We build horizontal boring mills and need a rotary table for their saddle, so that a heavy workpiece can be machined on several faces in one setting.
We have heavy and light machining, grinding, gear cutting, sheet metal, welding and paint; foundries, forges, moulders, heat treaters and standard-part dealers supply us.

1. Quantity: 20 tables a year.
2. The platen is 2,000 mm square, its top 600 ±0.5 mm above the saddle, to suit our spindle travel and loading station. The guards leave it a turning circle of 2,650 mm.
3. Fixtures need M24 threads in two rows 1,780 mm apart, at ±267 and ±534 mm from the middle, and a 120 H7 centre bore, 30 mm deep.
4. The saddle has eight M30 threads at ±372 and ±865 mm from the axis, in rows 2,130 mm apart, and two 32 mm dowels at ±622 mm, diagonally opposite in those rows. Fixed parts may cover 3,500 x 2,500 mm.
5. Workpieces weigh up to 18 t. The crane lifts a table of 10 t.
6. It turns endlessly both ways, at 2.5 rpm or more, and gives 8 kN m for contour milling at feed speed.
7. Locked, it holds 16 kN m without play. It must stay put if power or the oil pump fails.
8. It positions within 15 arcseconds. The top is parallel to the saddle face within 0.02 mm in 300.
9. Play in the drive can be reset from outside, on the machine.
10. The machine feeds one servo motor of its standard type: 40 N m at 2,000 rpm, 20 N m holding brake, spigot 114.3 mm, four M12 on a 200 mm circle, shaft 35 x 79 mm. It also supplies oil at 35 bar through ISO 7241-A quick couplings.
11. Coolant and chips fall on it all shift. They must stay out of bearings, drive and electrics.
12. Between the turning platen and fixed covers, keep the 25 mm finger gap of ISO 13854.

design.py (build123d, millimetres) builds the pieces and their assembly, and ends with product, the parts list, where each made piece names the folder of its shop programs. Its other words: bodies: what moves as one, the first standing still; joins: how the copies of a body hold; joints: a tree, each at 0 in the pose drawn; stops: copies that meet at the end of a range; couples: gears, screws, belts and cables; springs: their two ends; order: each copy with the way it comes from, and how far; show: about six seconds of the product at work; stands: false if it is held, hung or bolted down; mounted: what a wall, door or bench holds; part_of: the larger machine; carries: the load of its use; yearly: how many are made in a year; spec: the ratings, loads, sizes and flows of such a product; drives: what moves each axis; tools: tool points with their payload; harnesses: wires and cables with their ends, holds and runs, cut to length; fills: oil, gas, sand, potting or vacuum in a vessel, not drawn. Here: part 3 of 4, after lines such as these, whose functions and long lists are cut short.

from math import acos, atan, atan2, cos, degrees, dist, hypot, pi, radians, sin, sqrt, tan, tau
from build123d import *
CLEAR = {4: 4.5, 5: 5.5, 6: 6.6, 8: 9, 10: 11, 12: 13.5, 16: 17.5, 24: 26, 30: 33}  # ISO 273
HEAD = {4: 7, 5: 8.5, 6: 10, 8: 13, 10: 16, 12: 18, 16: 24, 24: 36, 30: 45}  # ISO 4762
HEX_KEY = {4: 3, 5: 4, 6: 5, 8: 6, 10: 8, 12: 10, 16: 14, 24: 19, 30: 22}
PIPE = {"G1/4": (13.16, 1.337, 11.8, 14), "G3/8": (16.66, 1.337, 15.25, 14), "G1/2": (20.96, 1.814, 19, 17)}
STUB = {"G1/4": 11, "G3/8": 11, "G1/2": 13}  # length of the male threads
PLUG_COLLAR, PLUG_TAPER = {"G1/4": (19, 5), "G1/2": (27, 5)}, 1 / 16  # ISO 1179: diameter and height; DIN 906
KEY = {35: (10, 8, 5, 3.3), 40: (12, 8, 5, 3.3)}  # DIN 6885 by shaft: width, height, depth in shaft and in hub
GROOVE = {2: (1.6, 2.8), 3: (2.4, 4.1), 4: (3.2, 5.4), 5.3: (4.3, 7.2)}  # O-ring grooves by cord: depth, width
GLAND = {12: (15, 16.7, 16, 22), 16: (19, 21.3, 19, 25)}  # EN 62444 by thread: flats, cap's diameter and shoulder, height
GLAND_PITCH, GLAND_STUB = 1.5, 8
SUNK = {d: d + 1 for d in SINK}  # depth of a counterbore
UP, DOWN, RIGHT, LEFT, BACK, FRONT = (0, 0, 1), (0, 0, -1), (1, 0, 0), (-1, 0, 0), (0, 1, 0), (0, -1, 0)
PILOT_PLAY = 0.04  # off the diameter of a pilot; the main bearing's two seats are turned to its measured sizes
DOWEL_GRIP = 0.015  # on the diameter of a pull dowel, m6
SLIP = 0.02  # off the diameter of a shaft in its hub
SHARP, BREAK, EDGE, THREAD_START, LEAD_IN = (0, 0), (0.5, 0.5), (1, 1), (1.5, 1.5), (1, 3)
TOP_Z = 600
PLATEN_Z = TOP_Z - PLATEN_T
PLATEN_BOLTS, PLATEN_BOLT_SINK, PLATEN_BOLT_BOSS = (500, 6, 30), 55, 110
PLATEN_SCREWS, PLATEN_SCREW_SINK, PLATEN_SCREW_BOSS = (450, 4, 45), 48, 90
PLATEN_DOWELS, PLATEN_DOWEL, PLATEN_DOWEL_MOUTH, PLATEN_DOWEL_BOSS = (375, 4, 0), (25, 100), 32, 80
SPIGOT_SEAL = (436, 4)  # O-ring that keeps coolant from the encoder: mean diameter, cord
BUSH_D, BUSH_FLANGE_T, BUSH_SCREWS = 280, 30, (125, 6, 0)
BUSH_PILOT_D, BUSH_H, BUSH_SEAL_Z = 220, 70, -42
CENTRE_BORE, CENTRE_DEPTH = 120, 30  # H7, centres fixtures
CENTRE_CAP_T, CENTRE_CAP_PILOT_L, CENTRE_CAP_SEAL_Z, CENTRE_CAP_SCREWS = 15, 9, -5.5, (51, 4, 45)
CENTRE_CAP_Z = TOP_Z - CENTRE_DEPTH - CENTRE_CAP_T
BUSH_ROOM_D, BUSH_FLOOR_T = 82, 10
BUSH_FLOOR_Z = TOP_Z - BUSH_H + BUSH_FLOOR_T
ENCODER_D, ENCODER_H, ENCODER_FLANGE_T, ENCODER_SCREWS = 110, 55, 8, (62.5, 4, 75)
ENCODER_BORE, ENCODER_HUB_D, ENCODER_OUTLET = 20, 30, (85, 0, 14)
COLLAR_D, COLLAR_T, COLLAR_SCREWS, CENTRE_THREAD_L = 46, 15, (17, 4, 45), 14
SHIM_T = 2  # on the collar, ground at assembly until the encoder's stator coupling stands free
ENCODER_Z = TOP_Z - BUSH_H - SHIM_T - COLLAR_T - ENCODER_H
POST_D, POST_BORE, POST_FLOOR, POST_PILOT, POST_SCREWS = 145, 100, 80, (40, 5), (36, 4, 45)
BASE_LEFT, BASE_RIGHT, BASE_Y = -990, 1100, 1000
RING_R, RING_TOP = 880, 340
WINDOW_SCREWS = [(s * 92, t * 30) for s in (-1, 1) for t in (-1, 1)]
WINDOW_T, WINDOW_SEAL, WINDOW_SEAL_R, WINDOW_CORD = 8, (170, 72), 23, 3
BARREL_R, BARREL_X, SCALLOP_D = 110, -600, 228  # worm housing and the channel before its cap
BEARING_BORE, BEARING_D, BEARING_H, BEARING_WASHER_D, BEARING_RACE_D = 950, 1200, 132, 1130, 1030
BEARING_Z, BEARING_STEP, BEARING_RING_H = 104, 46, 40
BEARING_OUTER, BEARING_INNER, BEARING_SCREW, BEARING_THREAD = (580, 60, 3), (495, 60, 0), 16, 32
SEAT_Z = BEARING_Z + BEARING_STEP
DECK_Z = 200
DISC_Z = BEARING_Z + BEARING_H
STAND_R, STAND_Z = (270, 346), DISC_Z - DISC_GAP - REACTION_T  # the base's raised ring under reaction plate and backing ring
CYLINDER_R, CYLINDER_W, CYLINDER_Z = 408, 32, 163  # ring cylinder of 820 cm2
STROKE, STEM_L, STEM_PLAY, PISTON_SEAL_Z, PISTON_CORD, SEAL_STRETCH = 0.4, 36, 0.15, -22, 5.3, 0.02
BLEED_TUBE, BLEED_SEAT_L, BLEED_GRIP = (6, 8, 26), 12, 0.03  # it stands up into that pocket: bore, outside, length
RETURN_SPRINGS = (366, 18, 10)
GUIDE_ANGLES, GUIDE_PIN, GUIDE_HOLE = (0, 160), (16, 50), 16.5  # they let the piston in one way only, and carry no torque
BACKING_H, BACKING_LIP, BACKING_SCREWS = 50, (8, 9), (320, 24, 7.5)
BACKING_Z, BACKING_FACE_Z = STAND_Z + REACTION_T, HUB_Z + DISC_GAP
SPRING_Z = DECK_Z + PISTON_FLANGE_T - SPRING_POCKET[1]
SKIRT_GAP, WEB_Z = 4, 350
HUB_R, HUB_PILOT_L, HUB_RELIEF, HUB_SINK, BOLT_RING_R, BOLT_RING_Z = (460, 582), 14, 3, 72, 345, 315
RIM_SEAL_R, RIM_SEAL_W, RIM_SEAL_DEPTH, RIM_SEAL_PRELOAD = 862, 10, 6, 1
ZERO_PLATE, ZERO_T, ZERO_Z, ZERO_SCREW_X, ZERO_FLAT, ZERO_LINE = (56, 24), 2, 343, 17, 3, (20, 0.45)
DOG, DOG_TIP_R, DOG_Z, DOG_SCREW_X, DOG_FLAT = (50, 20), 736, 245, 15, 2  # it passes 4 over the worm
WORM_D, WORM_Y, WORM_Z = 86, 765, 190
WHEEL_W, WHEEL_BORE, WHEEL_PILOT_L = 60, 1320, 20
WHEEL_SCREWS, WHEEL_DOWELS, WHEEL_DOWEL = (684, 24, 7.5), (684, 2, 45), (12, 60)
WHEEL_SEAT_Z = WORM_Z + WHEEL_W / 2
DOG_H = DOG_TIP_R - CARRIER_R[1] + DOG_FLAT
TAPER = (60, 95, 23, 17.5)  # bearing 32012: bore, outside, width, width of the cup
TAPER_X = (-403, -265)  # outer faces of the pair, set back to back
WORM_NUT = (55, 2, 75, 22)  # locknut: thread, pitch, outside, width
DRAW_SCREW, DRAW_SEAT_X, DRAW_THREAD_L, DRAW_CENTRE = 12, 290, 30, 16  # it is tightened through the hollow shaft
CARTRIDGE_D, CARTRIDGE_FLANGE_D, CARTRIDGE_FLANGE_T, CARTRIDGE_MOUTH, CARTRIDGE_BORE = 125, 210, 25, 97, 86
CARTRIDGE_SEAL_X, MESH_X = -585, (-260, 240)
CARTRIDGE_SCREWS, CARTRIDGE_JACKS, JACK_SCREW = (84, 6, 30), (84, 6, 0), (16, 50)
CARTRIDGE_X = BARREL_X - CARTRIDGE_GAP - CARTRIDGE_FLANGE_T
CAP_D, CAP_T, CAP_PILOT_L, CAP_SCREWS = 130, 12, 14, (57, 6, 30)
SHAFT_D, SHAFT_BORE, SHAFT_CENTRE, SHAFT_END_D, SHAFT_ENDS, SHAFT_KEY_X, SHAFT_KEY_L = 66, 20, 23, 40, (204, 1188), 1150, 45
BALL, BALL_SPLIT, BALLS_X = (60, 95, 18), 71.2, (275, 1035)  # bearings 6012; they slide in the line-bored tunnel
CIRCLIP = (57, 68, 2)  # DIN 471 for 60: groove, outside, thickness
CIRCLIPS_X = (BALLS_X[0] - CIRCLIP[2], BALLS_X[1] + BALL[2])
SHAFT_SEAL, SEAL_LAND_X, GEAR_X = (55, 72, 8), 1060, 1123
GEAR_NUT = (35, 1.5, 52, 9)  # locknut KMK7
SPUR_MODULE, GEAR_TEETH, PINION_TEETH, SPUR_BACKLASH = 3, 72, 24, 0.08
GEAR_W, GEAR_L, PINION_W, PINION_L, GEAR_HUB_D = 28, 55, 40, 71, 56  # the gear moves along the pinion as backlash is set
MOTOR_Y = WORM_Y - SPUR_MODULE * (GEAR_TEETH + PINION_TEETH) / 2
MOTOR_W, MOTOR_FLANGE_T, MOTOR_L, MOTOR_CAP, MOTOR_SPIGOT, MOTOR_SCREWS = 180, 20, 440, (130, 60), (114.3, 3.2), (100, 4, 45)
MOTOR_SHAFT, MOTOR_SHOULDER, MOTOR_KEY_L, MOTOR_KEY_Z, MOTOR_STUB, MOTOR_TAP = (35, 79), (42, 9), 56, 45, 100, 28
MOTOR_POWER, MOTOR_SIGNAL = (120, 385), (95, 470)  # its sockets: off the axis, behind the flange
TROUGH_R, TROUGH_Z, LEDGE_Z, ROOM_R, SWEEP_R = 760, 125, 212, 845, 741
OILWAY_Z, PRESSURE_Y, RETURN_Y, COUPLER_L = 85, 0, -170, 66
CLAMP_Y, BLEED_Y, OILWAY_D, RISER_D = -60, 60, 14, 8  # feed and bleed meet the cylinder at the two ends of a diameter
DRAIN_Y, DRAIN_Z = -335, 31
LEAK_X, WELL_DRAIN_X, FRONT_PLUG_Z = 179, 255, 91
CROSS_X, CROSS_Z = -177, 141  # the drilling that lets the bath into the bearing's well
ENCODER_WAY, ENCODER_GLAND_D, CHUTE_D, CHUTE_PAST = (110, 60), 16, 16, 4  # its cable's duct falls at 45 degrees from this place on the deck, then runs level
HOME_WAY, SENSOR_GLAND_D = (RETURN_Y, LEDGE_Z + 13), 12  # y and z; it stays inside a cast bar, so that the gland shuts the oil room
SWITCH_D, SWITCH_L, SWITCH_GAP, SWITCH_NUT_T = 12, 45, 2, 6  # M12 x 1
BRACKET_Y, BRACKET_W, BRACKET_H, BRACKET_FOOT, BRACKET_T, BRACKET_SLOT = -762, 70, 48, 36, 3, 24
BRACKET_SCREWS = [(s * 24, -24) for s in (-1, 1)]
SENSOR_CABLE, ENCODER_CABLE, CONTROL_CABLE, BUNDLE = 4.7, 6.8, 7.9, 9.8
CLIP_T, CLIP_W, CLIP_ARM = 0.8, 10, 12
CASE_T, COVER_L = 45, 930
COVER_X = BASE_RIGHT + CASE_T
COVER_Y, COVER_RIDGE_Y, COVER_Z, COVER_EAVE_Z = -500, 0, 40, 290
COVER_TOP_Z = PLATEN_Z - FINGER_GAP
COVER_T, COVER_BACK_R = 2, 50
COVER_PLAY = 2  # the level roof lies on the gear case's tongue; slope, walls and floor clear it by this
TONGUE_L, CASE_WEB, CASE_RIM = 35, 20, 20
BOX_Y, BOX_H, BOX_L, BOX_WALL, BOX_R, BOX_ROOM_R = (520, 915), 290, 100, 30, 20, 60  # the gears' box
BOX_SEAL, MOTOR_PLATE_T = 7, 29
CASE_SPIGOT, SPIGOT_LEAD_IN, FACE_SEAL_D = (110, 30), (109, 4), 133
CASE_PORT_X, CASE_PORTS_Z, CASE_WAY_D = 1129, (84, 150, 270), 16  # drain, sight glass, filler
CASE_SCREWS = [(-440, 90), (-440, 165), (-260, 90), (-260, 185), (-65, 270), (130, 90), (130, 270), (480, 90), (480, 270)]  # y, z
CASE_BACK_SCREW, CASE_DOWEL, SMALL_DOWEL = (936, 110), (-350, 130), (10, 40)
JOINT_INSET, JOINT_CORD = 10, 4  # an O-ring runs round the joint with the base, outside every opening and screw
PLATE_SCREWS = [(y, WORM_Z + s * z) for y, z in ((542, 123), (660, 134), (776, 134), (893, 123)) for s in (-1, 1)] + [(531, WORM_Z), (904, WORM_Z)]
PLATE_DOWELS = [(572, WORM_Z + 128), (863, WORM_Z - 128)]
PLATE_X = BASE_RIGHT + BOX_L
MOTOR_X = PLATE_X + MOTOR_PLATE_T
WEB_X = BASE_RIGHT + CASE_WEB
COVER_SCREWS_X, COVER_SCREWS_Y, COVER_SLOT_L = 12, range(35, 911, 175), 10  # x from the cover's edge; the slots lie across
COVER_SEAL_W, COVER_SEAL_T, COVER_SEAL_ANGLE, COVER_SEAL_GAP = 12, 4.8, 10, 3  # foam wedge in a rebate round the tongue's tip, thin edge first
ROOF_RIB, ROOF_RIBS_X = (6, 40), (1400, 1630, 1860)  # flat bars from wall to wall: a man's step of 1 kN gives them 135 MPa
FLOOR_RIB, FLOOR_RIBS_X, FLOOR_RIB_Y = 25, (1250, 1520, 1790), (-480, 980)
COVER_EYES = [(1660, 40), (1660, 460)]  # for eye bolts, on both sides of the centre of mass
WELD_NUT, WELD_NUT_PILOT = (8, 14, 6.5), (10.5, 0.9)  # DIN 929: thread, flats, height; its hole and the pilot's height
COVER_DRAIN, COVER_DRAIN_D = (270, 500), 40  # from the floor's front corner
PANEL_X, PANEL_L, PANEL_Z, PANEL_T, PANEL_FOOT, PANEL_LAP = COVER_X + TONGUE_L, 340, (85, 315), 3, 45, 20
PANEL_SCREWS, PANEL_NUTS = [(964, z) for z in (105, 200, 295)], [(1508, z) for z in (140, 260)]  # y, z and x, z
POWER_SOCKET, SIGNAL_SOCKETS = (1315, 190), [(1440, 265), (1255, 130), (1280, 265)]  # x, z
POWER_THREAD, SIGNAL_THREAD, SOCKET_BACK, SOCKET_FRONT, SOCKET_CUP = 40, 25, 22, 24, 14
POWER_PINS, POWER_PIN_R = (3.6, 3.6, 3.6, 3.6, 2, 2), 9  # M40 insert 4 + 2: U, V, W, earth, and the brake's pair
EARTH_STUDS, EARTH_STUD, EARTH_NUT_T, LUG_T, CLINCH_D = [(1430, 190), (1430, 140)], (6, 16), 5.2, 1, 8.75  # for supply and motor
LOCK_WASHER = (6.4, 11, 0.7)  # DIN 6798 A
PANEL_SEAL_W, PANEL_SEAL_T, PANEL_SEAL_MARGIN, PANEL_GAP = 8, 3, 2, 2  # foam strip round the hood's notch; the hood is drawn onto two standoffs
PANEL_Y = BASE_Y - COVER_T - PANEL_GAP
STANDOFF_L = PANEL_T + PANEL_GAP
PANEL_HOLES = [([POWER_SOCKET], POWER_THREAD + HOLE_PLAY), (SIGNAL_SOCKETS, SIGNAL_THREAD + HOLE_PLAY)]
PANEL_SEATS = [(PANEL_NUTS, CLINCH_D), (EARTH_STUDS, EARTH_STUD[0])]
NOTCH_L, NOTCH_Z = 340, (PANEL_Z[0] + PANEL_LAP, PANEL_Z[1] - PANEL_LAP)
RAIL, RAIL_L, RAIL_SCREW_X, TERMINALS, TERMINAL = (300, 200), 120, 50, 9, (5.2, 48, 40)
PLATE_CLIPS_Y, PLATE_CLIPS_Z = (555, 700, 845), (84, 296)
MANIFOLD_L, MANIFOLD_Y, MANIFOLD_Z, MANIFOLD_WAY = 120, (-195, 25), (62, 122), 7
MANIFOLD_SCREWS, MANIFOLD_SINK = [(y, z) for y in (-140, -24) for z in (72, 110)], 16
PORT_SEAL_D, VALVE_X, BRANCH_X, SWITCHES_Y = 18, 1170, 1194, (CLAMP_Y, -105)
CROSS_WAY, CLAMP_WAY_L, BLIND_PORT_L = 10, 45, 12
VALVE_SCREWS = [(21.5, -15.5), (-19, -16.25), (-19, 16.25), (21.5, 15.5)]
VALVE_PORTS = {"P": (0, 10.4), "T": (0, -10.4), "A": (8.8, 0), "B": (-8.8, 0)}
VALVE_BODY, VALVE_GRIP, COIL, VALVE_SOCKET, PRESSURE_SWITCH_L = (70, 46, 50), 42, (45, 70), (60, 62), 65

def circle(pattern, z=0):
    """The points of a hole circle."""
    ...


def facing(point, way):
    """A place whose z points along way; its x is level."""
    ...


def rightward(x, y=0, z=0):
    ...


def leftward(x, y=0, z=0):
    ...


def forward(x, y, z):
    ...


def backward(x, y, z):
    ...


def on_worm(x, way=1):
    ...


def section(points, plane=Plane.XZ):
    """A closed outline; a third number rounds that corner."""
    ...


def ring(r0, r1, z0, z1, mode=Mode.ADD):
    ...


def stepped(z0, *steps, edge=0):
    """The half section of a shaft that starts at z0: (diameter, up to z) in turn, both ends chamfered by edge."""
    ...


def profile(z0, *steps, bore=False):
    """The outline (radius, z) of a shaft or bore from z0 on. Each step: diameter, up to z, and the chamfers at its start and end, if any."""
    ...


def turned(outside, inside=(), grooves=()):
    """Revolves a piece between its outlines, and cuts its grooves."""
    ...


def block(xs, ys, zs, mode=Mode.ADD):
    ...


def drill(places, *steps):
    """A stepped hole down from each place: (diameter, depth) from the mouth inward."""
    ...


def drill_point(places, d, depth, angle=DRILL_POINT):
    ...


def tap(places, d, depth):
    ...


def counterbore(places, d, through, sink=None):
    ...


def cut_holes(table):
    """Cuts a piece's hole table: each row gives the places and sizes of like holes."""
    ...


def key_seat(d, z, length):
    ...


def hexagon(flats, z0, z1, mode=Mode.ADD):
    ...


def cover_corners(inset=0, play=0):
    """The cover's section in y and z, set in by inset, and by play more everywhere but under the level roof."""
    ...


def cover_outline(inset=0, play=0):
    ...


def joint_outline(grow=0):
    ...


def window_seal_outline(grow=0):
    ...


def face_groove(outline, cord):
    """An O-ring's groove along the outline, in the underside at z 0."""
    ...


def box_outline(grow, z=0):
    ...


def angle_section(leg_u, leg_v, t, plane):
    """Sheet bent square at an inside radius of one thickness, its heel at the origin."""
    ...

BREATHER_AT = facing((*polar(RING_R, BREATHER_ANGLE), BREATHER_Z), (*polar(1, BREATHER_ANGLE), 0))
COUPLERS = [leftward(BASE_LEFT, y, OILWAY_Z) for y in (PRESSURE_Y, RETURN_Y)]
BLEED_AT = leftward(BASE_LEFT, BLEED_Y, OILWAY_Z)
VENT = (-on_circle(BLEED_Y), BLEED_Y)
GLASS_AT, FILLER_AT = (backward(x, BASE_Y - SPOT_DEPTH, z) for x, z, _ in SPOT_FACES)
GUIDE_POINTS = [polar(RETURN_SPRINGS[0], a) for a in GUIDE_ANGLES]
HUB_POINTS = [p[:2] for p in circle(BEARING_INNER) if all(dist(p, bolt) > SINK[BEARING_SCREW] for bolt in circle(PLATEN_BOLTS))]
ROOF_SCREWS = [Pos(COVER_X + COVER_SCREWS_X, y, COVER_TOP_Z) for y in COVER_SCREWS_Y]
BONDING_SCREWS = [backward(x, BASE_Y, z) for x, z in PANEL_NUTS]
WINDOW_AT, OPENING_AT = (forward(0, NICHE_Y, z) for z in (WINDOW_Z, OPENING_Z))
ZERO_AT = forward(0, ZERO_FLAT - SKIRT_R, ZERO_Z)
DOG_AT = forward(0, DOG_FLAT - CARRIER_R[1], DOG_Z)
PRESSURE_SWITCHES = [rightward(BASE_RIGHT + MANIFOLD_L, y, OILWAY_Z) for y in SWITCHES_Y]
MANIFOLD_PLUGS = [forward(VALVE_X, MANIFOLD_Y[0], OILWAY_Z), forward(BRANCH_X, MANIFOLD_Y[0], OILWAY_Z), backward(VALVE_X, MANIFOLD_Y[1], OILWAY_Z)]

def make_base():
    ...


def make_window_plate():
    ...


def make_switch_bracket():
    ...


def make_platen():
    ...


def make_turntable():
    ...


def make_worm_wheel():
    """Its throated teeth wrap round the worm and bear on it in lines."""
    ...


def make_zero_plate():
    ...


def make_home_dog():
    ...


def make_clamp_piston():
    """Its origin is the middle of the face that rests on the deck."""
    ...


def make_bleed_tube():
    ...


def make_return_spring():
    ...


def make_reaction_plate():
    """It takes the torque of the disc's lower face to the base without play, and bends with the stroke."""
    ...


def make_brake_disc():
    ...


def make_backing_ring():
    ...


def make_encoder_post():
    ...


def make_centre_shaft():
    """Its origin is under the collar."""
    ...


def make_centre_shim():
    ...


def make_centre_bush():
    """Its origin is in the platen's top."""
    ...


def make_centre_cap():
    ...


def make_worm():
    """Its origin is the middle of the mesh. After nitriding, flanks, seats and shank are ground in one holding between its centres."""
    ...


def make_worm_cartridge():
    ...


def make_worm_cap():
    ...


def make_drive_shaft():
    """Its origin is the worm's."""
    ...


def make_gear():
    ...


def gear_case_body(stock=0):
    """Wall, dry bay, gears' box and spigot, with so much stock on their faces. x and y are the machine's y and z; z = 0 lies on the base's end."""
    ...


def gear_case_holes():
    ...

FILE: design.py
def make_gear_case():
    depth, width = GROOVE[3]
    with BuildPart() as case:
        add(gear_case_body())
        with Locations((WORM_Y, WORM_Z, -CASE_SPIGOT[1])):
            add(make_ring(SPIGOT_LEAD_IN[0], CASE_SPIGOT[0], SPIGOT_LEAD_IN[1]), mode=Mode.SUBTRACT)
        # the tongue for the cover with the rebate for its seal, and the grooves of the three O-rings
        extrude(Pos(0, 0, CASE_T) * (cover_outline() - cover_outline(COVER_T, COVER_PLAY)), amount=TONGUE_L, mode=Mode.SUBTRACT)
        extrude(Pos(0, 0, CASE_T + TONGUE_L) * (cover_outline() - cover_outline(COVER_T + COVER_SEAL_GAP)), amount=-COVER_SEAL_W, mode=Mode.SUBTRACT)
        extrude(box_outline(BOX_SEAL + width / 2, BOX_L) - box_outline(BOX_SEAL - width / 2, BOX_L), amount=-depth, mode=Mode.SUBTRACT)
        with BuildSketch():
            with Locations((WORM_Y, WORM_Z)):
                Circle((FACE_SEAL_D + width) / 2)
                Circle((FACE_SEAL_D - width) / 2, mode=Mode.SUBTRACT)
        extrude(amount=depth, mode=Mode.SUBTRACT)
        face_groove(joint_outline, JOINT_CORD)
        cut_holes(gear_case_holes())
    return case.part


def motor_plate_holes():
    """The tapped holes are blind: the gears' oil and the box's O-ring lie behind them."""
    top = MOTOR_PLATE_T
    return {"counterbored": [([(*p, top) for p in PLATE_SCREWS], 8, top)],
            "reamed": [([(*p, top) for p in PLATE_DOWELS], (SMALL_DOWEL[0], top))],
            "tapped": [([Pos(MOTOR_Y, WORM_Z) * Pos(p) for p in circle(MOTOR_SCREWS, top)], 12, 18),
                       ([(y, z, top) for z in PLATE_CLIPS_Z for y in PLATE_CLIPS_Y], 5, 11)]}


def make_motor_plate():
    """x and y are the machine's y and z."""
    depth, width = GROOVE[3]
    with BuildPart() as plate:
        extrude(box_outline(BOX_WALL), amount=MOTOR_PLATE_T)
        with Locations((MOTOR_Y, WORM_Z)):
            Hole(MOTOR_SPIGOT[0] / 2)  # servo 180 input
        with BuildSketch(Plane.XY.offset(MOTOR_PLATE_T)):
            with Locations((MOTOR_Y, WORM_Z)):
                Circle((FACE_SEAL_D + width) / 2)
                Circle((FACE_SEAL_D - width) / 2, mode=Mode.SUBTRACT)
        extrude(amount=-depth, mode=Mode.SUBTRACT)
        cut_holes(motor_plate_holes())
    return plate.part


# ================================================================ cover and services
def make_cover_hood():
    """x and y are the machine's y and z; z = 0 lies on the gear case's shoulder."""
    own = rightward(COVER_X).inverse()
    with BuildPart() as hood:
        extrude(cover_outline() - cover_outline(COVER_T), amount=COVER_L)
        block((COVER_Y + COVER_T, BASE_Y - COVER_T), (COVER_Z, COVER_Z + COVER_T), (0, COVER_L), Mode.SUBTRACT)
        # the notch lets it slide off past the sockets
        block((BASE_Y - COVER_T, BASE_Y), NOTCH_Z, (0, NOTCH_L), Mode.SUBTRACT)
        with BuildSketch(*[Plane(own * place) for place in ROOF_SCREWS + BONDING_SCREWS]):
            SlotOverall(COVER_SLOT_L, CLEAR[6], rotation=90)
        extrude(amount=-COVER_T, mode=Mode.SUBTRACT)
        drill([own * Pos(*p, COVER_TOP_Z) for p in COVER_EYES], (WELD_NUT_PILOT[0], COVER_T))
    return hood.part


def make_cover_floor():
    with BuildPart() as floor:
        Box(COVER_L, BASE_Y - COVER_Y - 2 * COVER_T, COVER_T, align=Align.MIN)
        with Locations(COVER_DRAIN):
            Hole(COVER_DRAIN_D / 2)
    return floor.part


def make_roof_rib():
    """x and y are the machine's y and z."""
    thickness, depth = ROOF_RIB
    (front, floor), (back, _), *roof = cover_corners(COVER_T)
    with BuildPart() as rib:
        extrude(cover_outline(COVER_T) - section([(front, floor), (back, floor), *[(y, z - depth) for y, z, _ in roof]], Plane.XY), amount=thickness)
    return rib.part


def make_floor_rib():
    with BuildPart() as rib:
        extrude(angle_section(FLOOR_RIB, FLOOR_RIB, COVER_T, Plane.XY), amount=FLOOR_RIB_Y[1] - FLOOR_RIB_Y[0])
    return rib.part


def make_cover_end():
    with BuildPart() as end:
        extrude(cover_outline(COVER_T), amount=COVER_T)
    return end.part


def make_socket_panel():
    """Its origin is on the floor, under the heel of its bend."""
    def through(points):
        return [backward(x - PANEL_X, 0, z) for x, z in points]

    with BuildPart() as panel:
        extrude(angle_section(PANEL_FOOT, PANEL_L, PANEL_T, Plane((0, 0, PANEL_Z[0]), FRONT, UP)), amount=PANEL_Z[1] - PANEL_Z[0])
        drill([leftward(0, y - PANEL_Y, z) for y, z in PANEL_SCREWS], (CLEAR[6], PANEL_T))
        for points, d in PANEL_HOLES + PANEL_SEATS:
            drill(through(points), (d, PANEL_T))
    return panel.part


def manifold_holes():
    """NG6 subplate, its port B blind. P, A and T lead to the base's three drillings; A also feeds both pressure switches."""
    own, seat = Pos(-VALVE_X, -CLAMP_Y, -MANIFOLD_Z[1]), (PORT_SEAL_D + 2, GROOVE[2][0])
    plug_ends = (CLAMP_Y + VALVE_PORTS["T"][1], CLAMP_Y, CLAMP_Y + VALVE_PORTS["P"][1])
    switch_ways = (MANIFOLD_L / 2, BASE_RIGHT + MANIFOLD_L - BRANCH_X)
    return {
        "drilled": [([VALVE_PORTS[name] for name in "PTA"], (MANIFOLD_WAY, MANIFOLD_Z[1] - OILWAY_Z + CROSS_WAY / 2 + 1)),
                    ([VALVE_PORTS["B"]], (MANIFOLD_WAY, BLIND_PORT_L)),
                    ([own * leftward(BASE_RIGHT, y, OILWAY_Z) for y in (PRESSURE_Y, RETURN_Y)], seat, (CROSS_WAY, VALVE_X - BASE_RIGHT + MANIFOLD_WAY)),
                    ([own * leftward(BASE_RIGHT, CLAMP_Y, OILWAY_Z)], seat, (CROSS_WAY, CLAMP_WAY_L), (MANIFOLD_WAY, MANIFOLD_L / 2 + 2))],
        "counterbored": [([own * rightward(BASE_RIGHT + MANIFOLD_L, *p) for p in MANIFOLD_SCREWS], 8, MANIFOLD_L, MANIFOLD_SINK)],
        "tapped": [(VALVE_SCREWS, 5, 10)],
        "ports": [*[([own * place], "G1/4", (CROSS_WAY, abs(y - place.position.Y))) for place, y in zip(MANIFOLD_PLUGS, plug_ends)],
                  *[([own * place], "G1/4", (MANIFOLD_WAY, depth)) for place, depth in zip(PRESSURE_SWITCHES, switch_ways)]],
    }


def make_manifold():
    """Its origin is the middle of the valve's face."""
    with BuildPart() as manifold:
        block([x - VALVE_X for x in (BASE_RIGHT, BASE_RIGHT + MANIFOLD_L)], [y - CLAMP_Y for y in MANIFOLD_Y], (MANIFOLD_Z[0] - MANIFOLD_Z[1], 0))
        table = manifold_holes()
        cut_holes(table)
        for places, _, *steps in table["drilled"] + table["ports"]:
            for d, depth in steps:
                drill_point(places, d, depth)
    return manifold.part


# ================================================================ bought parts
def make_cap_screw(d, length):
    with BuildPart() as screw:
        revolve(stepped(-length, (d, 0), (HEAD[d], d), edge=min(0.1 * d, 0.6)), Axis.Z)
        hexagon(HEX_KEY[d], 0.45 * d, d, Mode.SUBTRACT)
    return screw.part


def make_button_screw(d, length):
    r, h = {5: (4.75, 2.75), 6: (5.25, 3.3), 8: (7, 4.4)}[d]
    with BuildPart() as screw:
        with BuildSketch(Plane.XZ):
            with BuildLine():
                Polyline((0.45 * r, h), (0, h), (0, -length), (d / 2, -length), (d / 2, 0), (r, 0), (r, 0.15 * h))
                RadiusArc((r, 0.15 * h), (0.45 * r, h), -1.2 * r)
            make_face()
        revolve(axis=Axis.Z)
        hexagon(HEX_KEY[d] - 1, 0.4 * h, h, Mode.SUBTRACT)
    return screw.part


def make_set_screw(d, length):
    """Its top face is at the origin."""
    with BuildPart() as screw:
        revolve(stepped(-length, (d, 0), edge=0.6), Axis.Z)
        hexagon(d / 2, -d / 2, 0, Mode.SUBTRACT)
    return screw.part


def make_taper_plug(size):
    """Its top face is at the origin."""
    d, length = PIPE[size][0], STUB[size]
    with BuildPart() as plug:
        turned(profile(-length, (d, 0, (PLUG_TAPER * length / 4, length / 2), BREAK)))
        hexagon(round(d / 2), -length / 2, 0, Mode.SUBTRACT)
    return plug.part


def make_collar_plug(size):
    """Its origin is under the collar, whose captive ring seals on the port's face."""
    d, (collar, height) = PIPE[size][0], PLUG_COLLAR[size]
    with BuildPart() as plug:
        revolve(stepped(-STUB[size], (d, 0), (collar, height), edge=0.5), Axis.Z)
        hexagon(d // 2, -2, height, Mode.SUBTRACT)
    return plug.part


def make_dowel(d, length, puller=None):
    with BuildPart() as dowel:
        revolve(stepped(0, (d + DOWEL_GRIP if puller else d, length), edge=d / 10), Axis.Z)
        if puller:
            tap([(0, 0, length)], puller, d)
    return dowel.part


def make_stud(d, length):
    with BuildPart() as stud:
        turned(profile(0, (d, length, SHARP, (d / 10, d / 10))))
    return stud.part


def make_circlip():
    groove, outside, thickness = CIRCLIP
    with BuildPart() as clip:
        ring(groove / 2, outside / 2, 0, thickness)
        block((0, outside), (-2, 2), (0, thickness), Mode.SUBTRACT)
        with PolarLocations((groove + outside) / 4, 2, -10, 40):
            Hole(1.25)
    return clip.part


def make_nut(d, flats, height):
    with BuildPart() as nut:
        hexagon(flats, 0, height)
        Hole(d / 2)
    return nut.part


def make_weld_nut():
    with BuildPart() as nut:
        add(make_nut(*WELD_NUT))
        ring(WELD_NUT[0] / 2, (WELD_NUT_PILOT[0] - PILOT_PLAY) / 2, -WELD_NUT_PILOT[1], 0)
    return nut.part


def make_locknut(d, pitch, outside, width):
    with BuildPart() as nut:
        ring(d / 2, outside / 2, 0, width)
        with PolarLocations(outside / 2, 4):
            Box(5, 6, 2 * width, mode=Mode.SUBTRACT)
    return nut.part


def make_key(d, length):
    """It lies in its seat on a shaft along z."""
    width, height, depth, _ = KEY[d]
    with BuildPart() as key:
        with BuildSketch(Plane.YZ.offset(d / 2 - depth)):
            SlotOverall(length, width, rotation=90)
        extrude(amount=height)
    return key.part


def make_ring(bore, outside, width):
    with BuildPart() as part:
        ring(bore / 2, outside / 2, 0, width)
    return part.part


def make_o_ring(mean, cord):
    with BuildPart() as seal:
        Torus(mean / 2, cord / 2)
    return seal.part


def make_laid_o_ring(outline, cord):
    """An O-ring as it lies in a groove that isn't round."""
    path = outline.wire()
    with BuildPart() as seal:
        with BuildSketch(Plane(path @ 0, z_dir=path % 0)):
            Circle(cord / 2)
        sweep(path=path)
    return seal.part


def make_cover_seal():
    seat = COVER_T + COVER_SEAL_GAP
    with BuildPart() as seal:
        extrude(cover_outline(seat - COVER_SEAL_T), amount=COVER_SEAL_W, taper=COVER_SEAL_ANGLE)
        extrude(cover_outline(seat), amount=COVER_SEAL_W, mode=Mode.SUBTRACT)
    return seal.part


def make_panel_seal():
    """It lies on the socket panel, and has its origin."""
    # sealant fills the heel of the panel's bend under its two ends
    with BuildPart() as seal:
        for grow, mode in ((PANEL_SEAL_MARGIN + PANEL_SEAL_W, Mode.ADD), (PANEL_SEAL_MARGIN, Mode.SUBTRACT)):
            block((0, NOTCH_L - TONGUE_L + grow), (0, PANEL_SEAL_T), (NOTCH_Z[0] - grow, NOTCH_Z[1] + grow), mode)
    return seal.part


def make_rim_seal():
    r, half, lip = RIM_SEAL_R, RIM_SEAL_W / 2 + 0.25, WEB_Z - RING_TOP + RIM_SEAL_PRELOAD
    with BuildPart() as seal:
        revolve(section([(r - half, -RIM_SEAL_DEPTH), (r + half, -RIM_SEAL_DEPTH), (r + half, 2), (r - 1, 2), (r + half + 3, lip), (r + half + 1, lip), (r - half, 3)]), Axis.Z)
    return seal.part


def make_shaft_seal():
    bore, outside, width = SHAFT_SEAL
    with BuildPart() as seal:
        revolve(section([(bore / 2, 2), (bore / 2 + 2, 0), (outside / 2, 0), (outside / 2, width), (bore / 2 + 2, width), (bore / 2, 3)]), Axis.Z)
    return seal.part


def make_main_bearing_inner():
    bore, washer, race = BEARING_BORE / 2, BEARING_WASHER_D / 2, BEARING_RACE_D / 2 - 0.05
    low, high = BEARING_STEP - 0.05, BEARING_STEP + BEARING_RING_H + 0.05
    with BuildPart() as inner:
        revolve(section([(bore, 0), (washer, 0), (washer, low), (race, low), (race, high), (washer, high), (washer, BEARING_H), (bore, BEARING_H)]), Axis.Z)
        drill([(*p, BEARING_H) for p in HUB_POINTS], (BEARING_SCREW, BEARING_THREAD))
    return inner.part


def make_main_bearing_outer():
    with BuildPart() as outer:
        ring(BEARING_RACE_D / 2, (BEARING_D - PILOT_PLAY) / 2, 0, BEARING_RING_H)
        with PolarLocations(*BEARING_OUTER):
            Hole(CLEAR[BEARING_SCREW] / 2)
    return outer.part


def make_ball_race(d, split):
    """One ring of a ball bearing, between the diameters d and split."""
    width = BALL[2]
    with BuildPart() as race:
        revolve(section([(d / 2, 0), (split / 2, 0), (split / 2, width / 3), (split / 2 + 1, width / 2, 2), (split / 2, 2 * width / 3), (split / 2, width), (d / 2, width)]), Axis.Z)
    return race.part


def make_taper_cone():
    """The cone with its rollers; its back face is at the origin."""
    bore, _, width, cup = TAPER
    with BuildPart() as cone:
        revolve(section([(bore / 2, 0), (39, 0), (39, 3), (45.45, width - cup), (41.7, width - 1.5), (bore / 2, width - 1.5)]), Axis.Z)
    return cone.part


def make_taper_cup():
    _, outside, width, cup = TAPER
    with BuildPart() as race:
        revolve(section([(45.5, width - cup), (outside / 2, width - cup), (outside / 2, width), (41.4, width)]), Axis.Z)
    return race.part


def make_motor_case():
    """Its origin is the middle of the flange's face; the shaft points to +z."""
    half, notch = MOTOR_W / 2, 64
    with BuildPart() as case:
        with BuildSketch():
            RectangleRounded(MOTOR_W, MOTOR_W, 14)
            with PolarLocations(*MOTOR_SCREWS):
                Circle(CLEAR[12] / 2, mode=Mode.SUBTRACT)
        extrude(amount=-MOTOR_FLANGE_T)
        with BuildSketch(Plane.XY.offset(-MOTOR_FLANGE_T)):
            Rectangle(MOTOR_W, MOTOR_W)
            with GridLocations(MOTOR_W, MOTOR_W, 2, 2):
                RectangleRounded(notch, notch, 12, mode=Mode.SUBTRACT)
        extrude(amount=MOTOR_FLANGE_T - MOTOR_L)
        ring(0, MOTOR_CAP[0] / 2, -MOTOR_L - MOTOR_CAP[1], -MOTOR_L)
        ring(0, (MOTOR_SPIGOT[0] - PILOT_PLAY) / 2, 0, MOTOR_SPIGOT[1])
        drill([(0, 0, MOTOR_SPIGOT[1])], (MOTOR_SHOULDER[0] + 0.1, MOTOR_SPIGOT[1] + MOTOR_STUB + 0.05))
        # angled sockets: power at the side, facing the flange; encoder on top, facing the panel
        out, back = MOTOR_POWER
        block((-half, -out), (-18, 18), (-back - 14, -back - 50))
        with Locations((-out, 0, -back)):
            Cylinder(POWER_THREAD / 2, 52, align=(Align.CENTER, Align.CENTER, Align.MAX))
        up, back = MOTOR_SIGNAL
        block((-10, 10), (MOTOR_CAP[0] / 2 - 5, up), (10 - back, -10 - back))
        with Locations(rightward(0, up, -back)):
            Cylinder(SIGNAL_THREAD / 2, 30)
        drill([backward(0, half, -MOTOR_L / 2)], (8, 14))  # for a lifting eye
    return case.part


def make_motor_shaft():
    with BuildPart() as shaft:
        revolve(stepped(-MOTOR_STUB, MOTOR_SHOULDER, (MOTOR_SHAFT[0] - SLIP, MOTOR_SHAFT[1]), edge=1), Axis.Z)
        key_seat(MOTOR_SHAFT[0], MOTOR_KEY_Z, MOTOR_KEY_L)
        drill([(0, 0, MOTOR_SHAFT[1])], (12, MOTOR_TAP))
    return shaft.part


def make_encoder_case():
    with BuildPart() as case:
        with BuildSketch():
            RectangleRounded(ENCODER_D, ENCODER_D, 10)
            with PolarLocations(*ENCODER_SCREWS[:2], 45):
                Circle(CLEAR[5] / 2, mode=Mode.SUBTRACT)
        extrude(amount=ENCODER_FLANGE_T)
        revolve(stepped(-3, (POST_BORE - PILOT_PLAY, 0), (ENCODER_D - 2, ENCODER_H - 2)), Axis.Z)
        # angled socket: the plug leaves downward
        out, _, low = ENCODER_OUTLET
        block((0, out + 7), (-7, 7), (low + 10, low + 24))
        with Locations(ENCODER_OUTLET):
            Cylinder(6, 10, align=(Align.CENTER, Align.CENTER, Align.MIN))
        drill([(0, 0, ENCODER_H)], (ENCODER_HUB_D + 0.1, ENCODER_H - 2), (2 * ENCODER_HUB_D, ENCODER_H + 3))
    return case.part


def make_home_switch():
    """Its sensing face is at the origin."""
    with BuildPart() as switch:
        revolve(stepped(0, (SWITCH_D, SWITCH_L - 5), (SWITCH_D - 2, SWITCH_L), edge=0.5), Axis.Z)
    return switch.part


def make_valve():
    length, width, height = VALVE_BODY
    with BuildPart() as valve:
        Box(length, width, height, align=(Align.CENTER, Align.CENTER, Align.MIN))
        with Locations(rightward(length / 2, 0, height / 2)):
            Cylinder(COIL[0] / 2, COIL[1], align=(Align.CENTER, Align.CENTER, Align.MIN))
        with Locations((VALVE_SOCKET[0], 0, height / 2)):
            Cylinder(8, VALVE_SOCKET[1] - height / 2, align=(Align.CENTER, Align.CENTER, Align.MIN))
        counterbore([(*p, height) for p in VALVE_SCREWS], 5, height, height - VALVE_GRIP)
    return valve.part


def make_pressure_switch():
    with BuildPart() as switch:
        revolve(stepped(-STUB["G1/4"], (PIPE["G1/4"][0], 0), (26, PRESSURE_SWITCH_L - 10), (12, PRESSURE_SWITCH_L)), Axis.Z)
        hexagon(27, 0, 14)
    return switch.part


def make_pressure_coupler():
    """The nipple of an ISO 7241-A quick coupling."""
    with BuildPart() as coupler:
        revolve(stepped(-STUB["G3/8"], (PIPE["G3/8"][0], 0), (22, 2), (19, 42), (17.3, 49), (15, 53), (17.3, COUPLER_L), edge=0.8), Axis.Z)
        hexagon(22, 2, 11)
        hexagon(22, 20, 38)
        Hole(9 / 2)
    return coupler.part


def make_return_coupler():
    """The socket of an ISO 7241-A quick coupling, so that the two hoses can't be swapped."""
    with BuildPart() as coupler:
        revolve(stepped(-STUB["G3/8"], (PIPE["G3/8"][0], 0), (22, 30), (25, 38), (31, COUPLER_L), edge=0.8), Axis.Z)
        hexagon(22, 2, 16)
        drill([(0, 0, COUPLER_L)], (17.4, 24), (9, COUPLER_L + STUB["G3/8"]))
    return coupler.part


def make_drain_valve():
    with BuildPart() as valve:
        revolve(stepped(-STUB["G3/8"], (PIPE["G3/8"][0], 0), (22, 2), (16, 17), (21, 34), edge=0.8), Axis.Z)
        hexagon(22, 2, 12)
    return valve.part


def make_sight_glass():
    with BuildPart() as glass:
        ring(0, PIPE["G1/2"][0] / 2, -STUB["G1/2"], 0)
        hexagon(27, 0, 8)
        drill([(0, 0, 8)], (18, 2))
    return glass.part


def make_socket(d):
    """A round panel socket, its flange on z = 0 and its thread through the panel."""
    with BuildPart() as socket:
        revolve(stepped(-SOCKET_BACK, (d - 3, -12), (d, 0), (d + 8, 4), (d - 2, SOCKET_FRONT)), Axis.Z)
        drill([(0, 0, SOCKET_FRONT)], (d - 6, SOCKET_CUP))
    return socket.part


def make_power_socket():
    with BuildPart() as socket:
        add(make_socket(POWER_THREAD))
        for d, (x, y, z) in zip(POWER_PINS, circle((POWER_PIN_R, len(POWER_PINS), 90), SOCKET_FRONT - SOCKET_CUP)):
            with Locations((-x, y, z)):
                Cylinder(d / 2, SOCKET_CUP - 3, align=(Align.CENTER, Align.CENTER, Align.MIN))
    return socket.part

def make_gland(d, cable_d):
    flats, cap, shoulder, height = GLAND[d]
    with BuildPart() as gland:
        turned(profile(-GLAND_STUB, (d, 5.5), (cap, height, SHARP, ((cap - d) / 2, height - shoulder))))
        hexagon(flats, 0, 3.5)
        Hole(cable_d / 2)
    return gland.part


def make_cable_clip(d):
    """A P-clip: its screw is at the origin, the cable runs along y."""
    with BuildPart() as clip:
        with BuildSketch(Plane.XZ):
            with Locations((-CLIP_W / 2, 0)):
                Rectangle(CLIP_ARM + CLIP_W / 2, 2 * CLIP_T, align=Align.MIN)
            with Locations((CLIP_ARM, d / 2 + CLIP_T)):
                Circle(d / 2 + CLIP_T)
                Circle(d / 2, mode=Mode.SUBTRACT)
        extrude(amount=CLIP_W / 2, both=True)
        Hole(CLEAR[5] / 2)
    return clip.part


def make_rail():
    """Top-hat rail 35 x 7.5 along x."""
    half = [(13.5, 0), (13.5, 6.5), (17.5, 6.5), (17.5, 7.5), (12.5, 7.5), (12.5, 1)]
    with BuildPart() as rail:
        extrude(section(half + [(-u, v) for u, v in reversed(half)], Plane.YZ), amount=RAIL_L / 2, both=True)
        with GridLocations(2 * RAIL_SCREW_X, 0, 2, 1):
            Hole(CLEAR[5] / 2)
    return rail.part


def make_terminal_strip():
    """Feed-through terminals between two end stops, hooked over the rail."""
    pitch, width, height = TERMINAL
    half = [(17.5, 7.5), (17.5, 6.5), (16.9, 6.5), (17.5, 4), (width / 2, 4), (width / 2, height - 8), (width / 2 - 8, height)]
    with BuildPart() as strip:
        extrude(section(half + [(-u, v) for u, v in reversed(half)], Plane.YZ), amount=(TERMINALS + 3) * pitch / 2, both=True)
        with Locations((0, 0, height)), GridLocations(pitch, 22, TERMINALS, 2):
            Hole(1.8, 6)
    return strip.part


# ================================================================ assembly
MOTOR_AT = leftward(MOTOR_X, MOTOR_Y, WORM_Z)
ROTOR_AT = MOTOR_AT * Rot(0, 0, 180 / PINION_TEETH)
ENCODER_AT = Pos(0, 0, ENCODER_Z) * Rot(0, 0, ENCODER_SCREWS[2] - 45)
VALVE_AT = Pos(VALVE_X, CLAMP_Y, MANIFOLD_Z[1])
SWITCH_AT = forward(0, -DOG_TIP_R - SWITCH_GAP, DOG_Z)
SPRING_POINTS = [p[:2] for p in circle(RETURN_SPRINGS)]
ENCODER_GLAND = rightward(BASE_RIGHT, ENCODER_WAY[1], OILWAY_Z)
SENSOR_GLAND = rightward(BASE_RIGHT, *HOME_WAY)
SOCKETS_AT = [backward(x, PANEL_Y, z) for x, z in SIGNAL_SOCKETS]
EARTHS_AT = [forward(x, PANEL_Y - PANEL_T, z) for x, z in EARTH_STUDS]


def in_groove(d, cord):
    """The mean diameter of an O-ring that lies on the floor of its groove in a round face; its bore is in whole millimetres."""
    return round(d - 2 * GROOVE[cord][0]) + cord, cord


# piece: mean diameter, cord; the clamp's two are bought smaller, and stretched into their grooves in piston and base
CLAMP_SEALS = {"Piston outer seal": in_groove(2 * (CYLINDER_R - STEM_PLAY) + CYLINDER_W, PISTON_CORD), "Piston inner seal": in_groove(2 * CYLINDER_R - CYLINDER_W, PISTON_CORD)}
O_RINGS = {
    "Bush seal": in_groove(BUSH_PILOT_D, 3), "Centre cap seal": in_groove(BUSH_ROOM_D, 2),
    "Cartridge seal": in_groove(CARTRIDGE_D, 3), "Worm cap seal": in_groove(CARTRIDGE_MOUTH, 3),
    "Face seal": (FACE_SEAL_D, 3), "Port seal": (PORT_SEAL_D, 2), "Spigot seal": SPIGOT_SEAL,
}
# piece: diameter, length; class 12.9. All screws on the turning pieces are fitted with medium thread locker.
SOCKET_SCREWS = {
    "Bearing screw": (BEARING_SCREW, 65), "Turntable screw": (BEARING_SCREW, 110), "Wheel screw": (12, 70), "Backing screw": (16, 65), "Platen bolt": (30, 200), "Platen screw": (24, 200),
    "Bush screw": (10, 40), "Centre cap screw": (5, 16), "Centre shaft screw": (5, 20), "Encoder screw": (5, 16), "Post screw": (10, 100),
    "Dog screw": (6, 35), "Zero plate screw": (6, 12), "Window screw": (10, 25), "Bracket screw": (6, 16), "Cartridge screw": (12, 55), "Worm cap screw": (6, 16),
    "Draw screw": (DRAW_SCREW, 55), "Case screw": (12, 40), "Motor plate screw": (8, 35), "Motor screw": (12, 35), "Pinion screw": (12, 25),
    "Manifold screw": (8, 120), "Valve screw": (5, 50), "Panel screw": (6, 16),
}
BUTTON_SCREWS = {"Cover screw": (6, 12), "Blanking screw": (WELD_NUT[0], 10), "Clip screw": (5, 10), "Rail screw": (5, 10)}
DOWELS = {"Guide pin": GUIDE_PIN, "Case dowel": SMALL_DOWEL}
PULL_DOWELS = {"Wheel dowel": (*WHEEL_DOWEL, 6), "Platen dowel": (*PLATEN_DOWEL, 16)}  # the third size is the puller's thread
TAPER_PLUGS = {"Oilway plug": "G1/4", "Breather plug": "G1/4", "Leak oil plug": "G3/8", "Breather filler": "G1/2"}
COLLAR_PLUGS = {"Manifold plug": "G1/4", "Bleed plug": "G1/4", "Oil plug": "G1/2"}

if __name__ == "__main__":
    part = {name: make_cap_screw(*size) for name, size in SOCKET_SCREWS.items()}
    part |= {name: make_button_screw(*size) for name, size in BUTTON_SCREWS.items()}
    part |= {name: make_dowel(*size) for name, size in (DOWELS | PULL_DOWELS).items()}
    part |= {name: make_o_ring(*size) for name, size in (O_RINGS | CLAMP_SEALS).items()}
    part |= {name: make_taper_plug(size) for name, size in TAPER_PLUGS.items()}
    part |= {name: make_collar_plug(size) for name, size in COLLAR_PLUGS.items()}
    spring, cone, cup, circlip = make_return_spring(), make_taper_cone(), make_taper_cup(), make_circlip()
    ball_inner, ball_outer = make_ball_race(BALL[0], BALL_SPLIT), make_ball_race(BALL[1], BALL_SPLIT + 0.1)
    jack, jack_nut = make_set_screw(*JACK_SCREW), make_nut(JACK_SCREW[0], 24, 8)
    glass, standoff, stud, lock_washer = make_sight_glass(), make_ring(6, CLINCH_D, STANDOFF_L), make_stud(*EARTH_STUD), make_ring(*LOCK_WASHER)
    switch_nut, socket_nut = make_nut(SWITCH_D, 18, SWITCH_NUT_T), make_nut(SIGNAL_THREAD, 30, 4)
    clip, earth_nut = {d: make_cable_clip(d) for d in (SENSOR_CABLE, ENCODER_CABLE, CONTROL_CABLE, BUNDLE)}, make_nut(6, 10, EARTH_NUT_T)
    roof_rib, floor_rib, weld_nut = make_roof_rib(), make_floor_rib(), make_weld_nut()
    sunk = GROOVE[3][0] - 3 / 2  # a face seal's middle lies this far under its face
    pinion_end = MOTOR_SHOULDER[1] + PINION_L

    assembly = Compound(children=[
        Location() * make_base(),  # Base-1
        COUPLERS[0] * make_pressure_coupler(),  # Pressure coupler-1
        COUPLERS[1] * make_return_coupler(),  # Return coupler-1
        leftward(BASE_LEFT, DRAIN_Y, DRAIN_Z) * make_drain_valve(),  # Drain valve-1
        BLEED_AT * part["Bleed plug"],  # Bleed plug-1
        forward(LEAK_X, -BASE_Y, FRONT_PLUG_Z) * part["Leak oil plug"],  # Leak oil plug-1
        *[forward(x, -BASE_Y, z) * part["Oilway plug"] for x, z in ((WELL_DRAIN_X, FRONT_PLUG_Z), (CROSS_X, CROSS_Z))],  # Oilway plug
        BREATHER_AT * part["Breather plug"],  # Breather plug-1
        *[place * part["Oil plug"] for place in (FILLER_AT, backward(CASE_PORT_X, BASE_Y, CASE_PORTS_Z[0]))],  # Oil plug
        backward(CASE_PORT_X, BASE_Y, CASE_PORTS_Z[2]) * part["Breather filler"],  # Breather filler-1
        *[place * glass for place in (GLASS_AT, backward(CASE_PORT_X, BASE_Y, CASE_PORTS_Z[1]))],  # Sight glass
        WINDOW_AT * Pos(0, 0, sunk) * make_laid_o_ring(window_seal_outline(), WINDOW_CORD),  # Window seal-1
        WINDOW_AT * make_window_plate(),  # Window plate-1
        *[WINDOW_AT * Pos(*p, WINDOW_T) * part["Window screw"] for p in WINDOW_SCREWS],  # Window screw
        Pos(0, 0, RING_TOP) * make_rim_seal(),  # Rim seal-1

        Pos(0, 0, DECK_Z) * make_clamp_piston(),  # Clamp piston-1
        Pos(0, 0, DECK_Z + PISTON_SEAL_Z) * part["Piston outer seal"],  # Piston outer seal-1
        Pos(0, 0, DECK_Z + PISTON_SEAL_Z) * part["Piston inner seal"],  # Piston inner seal-1
        facing((*VENT, CYLINDER_Z - BLEED_SEAT_L + BLEED_TUBE[2]), DOWN) * make_bleed_tube(),  # Bleed tube-1
        *[Pos(*p, DECK_Z - GUIDE_PIN[1] / 2) * part["Guide pin"] for p in GUIDE_POINTS],  # Guide pin
        *[Pos(*p, SPRING_Z) * spring for p in SPRING_POINTS],  # Return spring
        Pos(0, 0, STAND_Z) * make_reaction_plate(),  # Reaction plate-1
        Pos(0, 0, DISC_Z) * make_brake_disc(),  # Brake disc-1
        Pos(0, 0, BACKING_Z) * make_backing_ring(),  # Backing ring-1
        *[Pos(p) * part["Backing screw"] for p in circle(BACKING_SCREWS, BACKING_Z + BACKING_H - SUNK[16])],  # Backing screw

        Pos(0, 0, SEAT_Z) * make_main_bearing_outer(),  # Main bearing outer ring-1
        Pos(0, 0, BEARING_Z) * make_main_bearing_inner(),  # Main bearing inner ring-1
        *[Pos(p) * part["Bearing screw"] for p in circle(BEARING_OUTER, SEAT_Z + BEARING_RING_H)],  # Bearing screw
        Pos(0, 0, PLATEN_Z) * make_turntable(),  # Turntable-1
        *[Pos(*p, PLATEN_Z - HUB_SINK) * part["Turntable screw"] for p in HUB_POINTS],  # Turntable screw
        Pos(0, 0, WORM_Z) * make_worm_wheel(),  # Worm wheel-1
        *[facing(p, DOWN) * part["Wheel screw"] for p in circle(WHEEL_SCREWS, WHEEL_SEAT_Z - WHEEL_W + SUNK[12])],  # Wheel screw
        *[facing(p, DOWN) * part["Wheel dowel"] for p in circle(WHEEL_DOWELS, WHEEL_SEAT_Z + WHEEL_DOWEL[1] / 2)],  # Wheel dowel
        DOG_AT * make_home_dog(),  # Home dog-1
        *[DOG_AT * Pos(s * DOG_SCREW_X, 0, DOG_H - SUNK[6]) * part["Dog screw"] for s in (-1, 1)],  # Dog screw
        ZERO_AT * make_zero_plate(),  # Zero plate-1
        *[ZERO_AT * Pos(s * ZERO_SCREW_X, 0, ZERO_T) * part["Zero plate screw"] for s in (-1, 1)],  # Zero plate screw
        Pos(0, 0, PLATEN_Z - GROOVE[SPIGOT_SEAL[1]][0] + SPIGOT_SEAL[1] / 2) * part["Spigot seal"],  # Spigot seal-1
        Pos(0, 0, PLATEN_Z) * make_platen(),  # Platen-1
        *[Pos(p) * part["Platen bolt"] for p in circle(PLATEN_BOLTS, TOP_Z - PLATEN_BOLT_SINK)],  # Platen bolt
        *[Pos(p) * part["Platen screw"] for p in circle(PLATEN_SCREWS, TOP_Z - PLATEN_SCREW_SINK)],  # Platen screw
        *[Pos(p) * part["Platen dowel"] for p in circle(PLATEN_DOWELS, PLATEN_Z - PLATEN_DOWEL[1] / 2)],  # Platen dowel

        Pos(0, 0, DECK_Z) * make_encoder_post(),  # Encoder post-1
        *[Pos(p) * part["Post screw"] for p in circle(POST_SCREWS, DECK_Z + POST_FLOOR)],  # Post screw
        ENCODER_AT * make_encoder_case(),  # Angle encoder case-1
        ENCODER_AT * make_ring(ENCODER_BORE, ENCODER_HUB_D, ENCODER_H),  # Angle encoder hub-1
        *[Pos(p) * part["Encoder screw"] for p in circle(ENCODER_SCREWS, ENCODER_Z + ENCODER_FLANGE_T)],  # Encoder screw
        Pos(0, 0, ENCODER_Z + ENCODER_H) * make_centre_shaft(),  # Centre shaft-1
        Pos(0, 0, TOP_Z - BUSH_H - SHIM_T) * make_centre_shim(),  # Centre shim-1
        facing((0, 0, ENCODER_Z), DOWN) * make_nut(ENCODER_BORE, 30, 10),  # Centre nut-1
        *[Pos(p) * part["Centre shaft screw"] for p in circle(COLLAR_SCREWS, BUSH_FLOOR_Z)],  # Centre shaft screw
        Pos(0, 0, TOP_Z) * make_centre_bush(),  # Centre bush-1
        Pos(0, 0, TOP_Z + BUSH_SEAL_Z) * part["Bush seal"],  # Bush seal-1
        *[Pos(p) * part["Bush screw"] for p in circle(BUSH_SCREWS, TOP_Z - SUNK[10])],  # Bush screw
        Pos(0, 0, CENTRE_CAP_Z) * make_centre_cap(),  # Centre cap-1
        Pos(0, 0, CENTRE_CAP_Z + CENTRE_CAP_SEAL_Z) * part["Centre cap seal"],  # Centre cap seal-1
        *[Pos(p) * part["Centre cap screw"] for p in circle(CENTRE_CAP_SCREWS, TOP_Z - CENTRE_DEPTH - SUNK[5])],  # Centre cap screw

        Pos(0, BRACKET_Y, LEDGE_Z) * make_switch_bracket(),  # Switch bracket-1
        *[Pos(x, BRACKET_Y + y, LEDGE_Z + BRACKET_T) * part["Bracket screw"] for x, y in BRACKET_SCREWS],  # Bracket screw
        SWITCH_AT * make_home_switch(),  # Home switch-1
        *[place * switch_nut for place in (backward(0, BRACKET_Y, DOG_Z), forward(0, BRACKET_Y - BRACKET_T, DOG_Z))],  # Switch nut

        on_worm(0) * make_worm(),  # Worm-1
        *[on_worm(x, way) * cone for x, way in zip(TAPER_X, (1, -1))],  # Taper bearing cone
        *[on_worm(x, way) * cup for x, way in zip(TAPER_X, (1, -1))],  # Taper bearing cup
        on_worm(TAPER_X[0], -1) * make_locknut(*WORM_NUT),  # Worm locknut-1
        on_worm(CARTRIDGE_X) * make_worm_cartridge(),  # Worm cartridge-1
        on_worm(CARTRIDGE_SEAL_X) * part["Cartridge seal"],  # Cartridge seal-1
        *[on_worm(CARTRIDGE_X, -1) * Pos(p) * part["Cartridge screw"] for p in circle(CARTRIDGE_SCREWS)],  # Cartridge screw
        *[on_worm(BARREL_X, -1) * Pos(p) * jack for p in circle(CARTRIDGE_JACKS, JACK_SCREW[1])],  # Jack screw
        *[on_worm(CARTRIDGE_X, -1) * Pos(p) * jack_nut for p in circle(CARTRIDGE_JACKS)],  # Jack nut
        on_worm(CARTRIDGE_X, -1) * make_worm_cap(),  # Worm cap-1
        on_worm(CARTRIDGE_X + CAP_PILOT_L / 2) * part["Worm cap seal"],  # Worm cap seal-1
        *[on_worm(CARTRIDGE_X, -1) * Pos(p) * part["Worm cap screw"] for p in circle(CAP_SCREWS, CAP_T - SUNK[6])],  # Worm cap screw
        on_worm(0) * make_drive_shaft(),  # Drive shaft-1
        on_worm(DRAW_SEAT_X) * part["Draw screw"],  # Draw screw-1
        *[on_worm(x) * ball_inner for x in BALLS_X],  # Ball bearing inner ring
        *[on_worm(x) * ball_outer for x in BALLS_X],  # Ball bearing outer ring
        *[on_worm(x) * circlip for x in CIRCLIPS_X],  # Circlip
        on_worm(SHAFT_KEY_X) * make_key(SHAFT_END_D, SHAFT_KEY_L),  # Shaft key-1

        rightward(BASE_RIGHT) * make_gear_case(),  # Gear case-1
        rightward(BASE_RIGHT + GROOVE[JOINT_CORD][0] - JOINT_CORD / 2) * make_laid_o_ring(joint_outline(), JOINT_CORD),  # Case joint seal-1
        *[rightward(WEB_X, *p) * part["Case screw"] for p in [*CASE_SCREWS, CASE_BACK_SCREW]],  # Case screw
        *[rightward(x - SMALL_DOWEL[1] / 2, *p) * part["Case dowel"] for x, p in [(BASE_RIGHT, CASE_DOWEL), *[(PLATE_X, p) for p in PLATE_DOWELS]]],  # Case dowel
        *[place * part["Face seal"] for place in (on_worm(BASE_RIGHT + sunk), MOTOR_AT * Pos(0, 0, sunk))],  # Face seal
        on_worm(WEB_X - SHAFT_SEAL[2]) * make_shaft_seal(),  # Shaft seal-1
        on_worm(GEAR_X) * make_gear(),  # Gear-1
        on_worm(GEAR_X + GEAR_L) * make_locknut(*GEAR_NUT),  # Gear locknut-1
        rightward(PLATE_X - sunk) * make_laid_o_ring(box_outline(BOX_SEAL), 3),  # Motor plate seal-1
        rightward(PLATE_X) * make_motor_plate(),  # Motor plate-1
        *[rightward(MOTOR_X - SUNK[8], *p) * part["Motor plate screw"] for p in PLATE_SCREWS],  # Motor plate screw
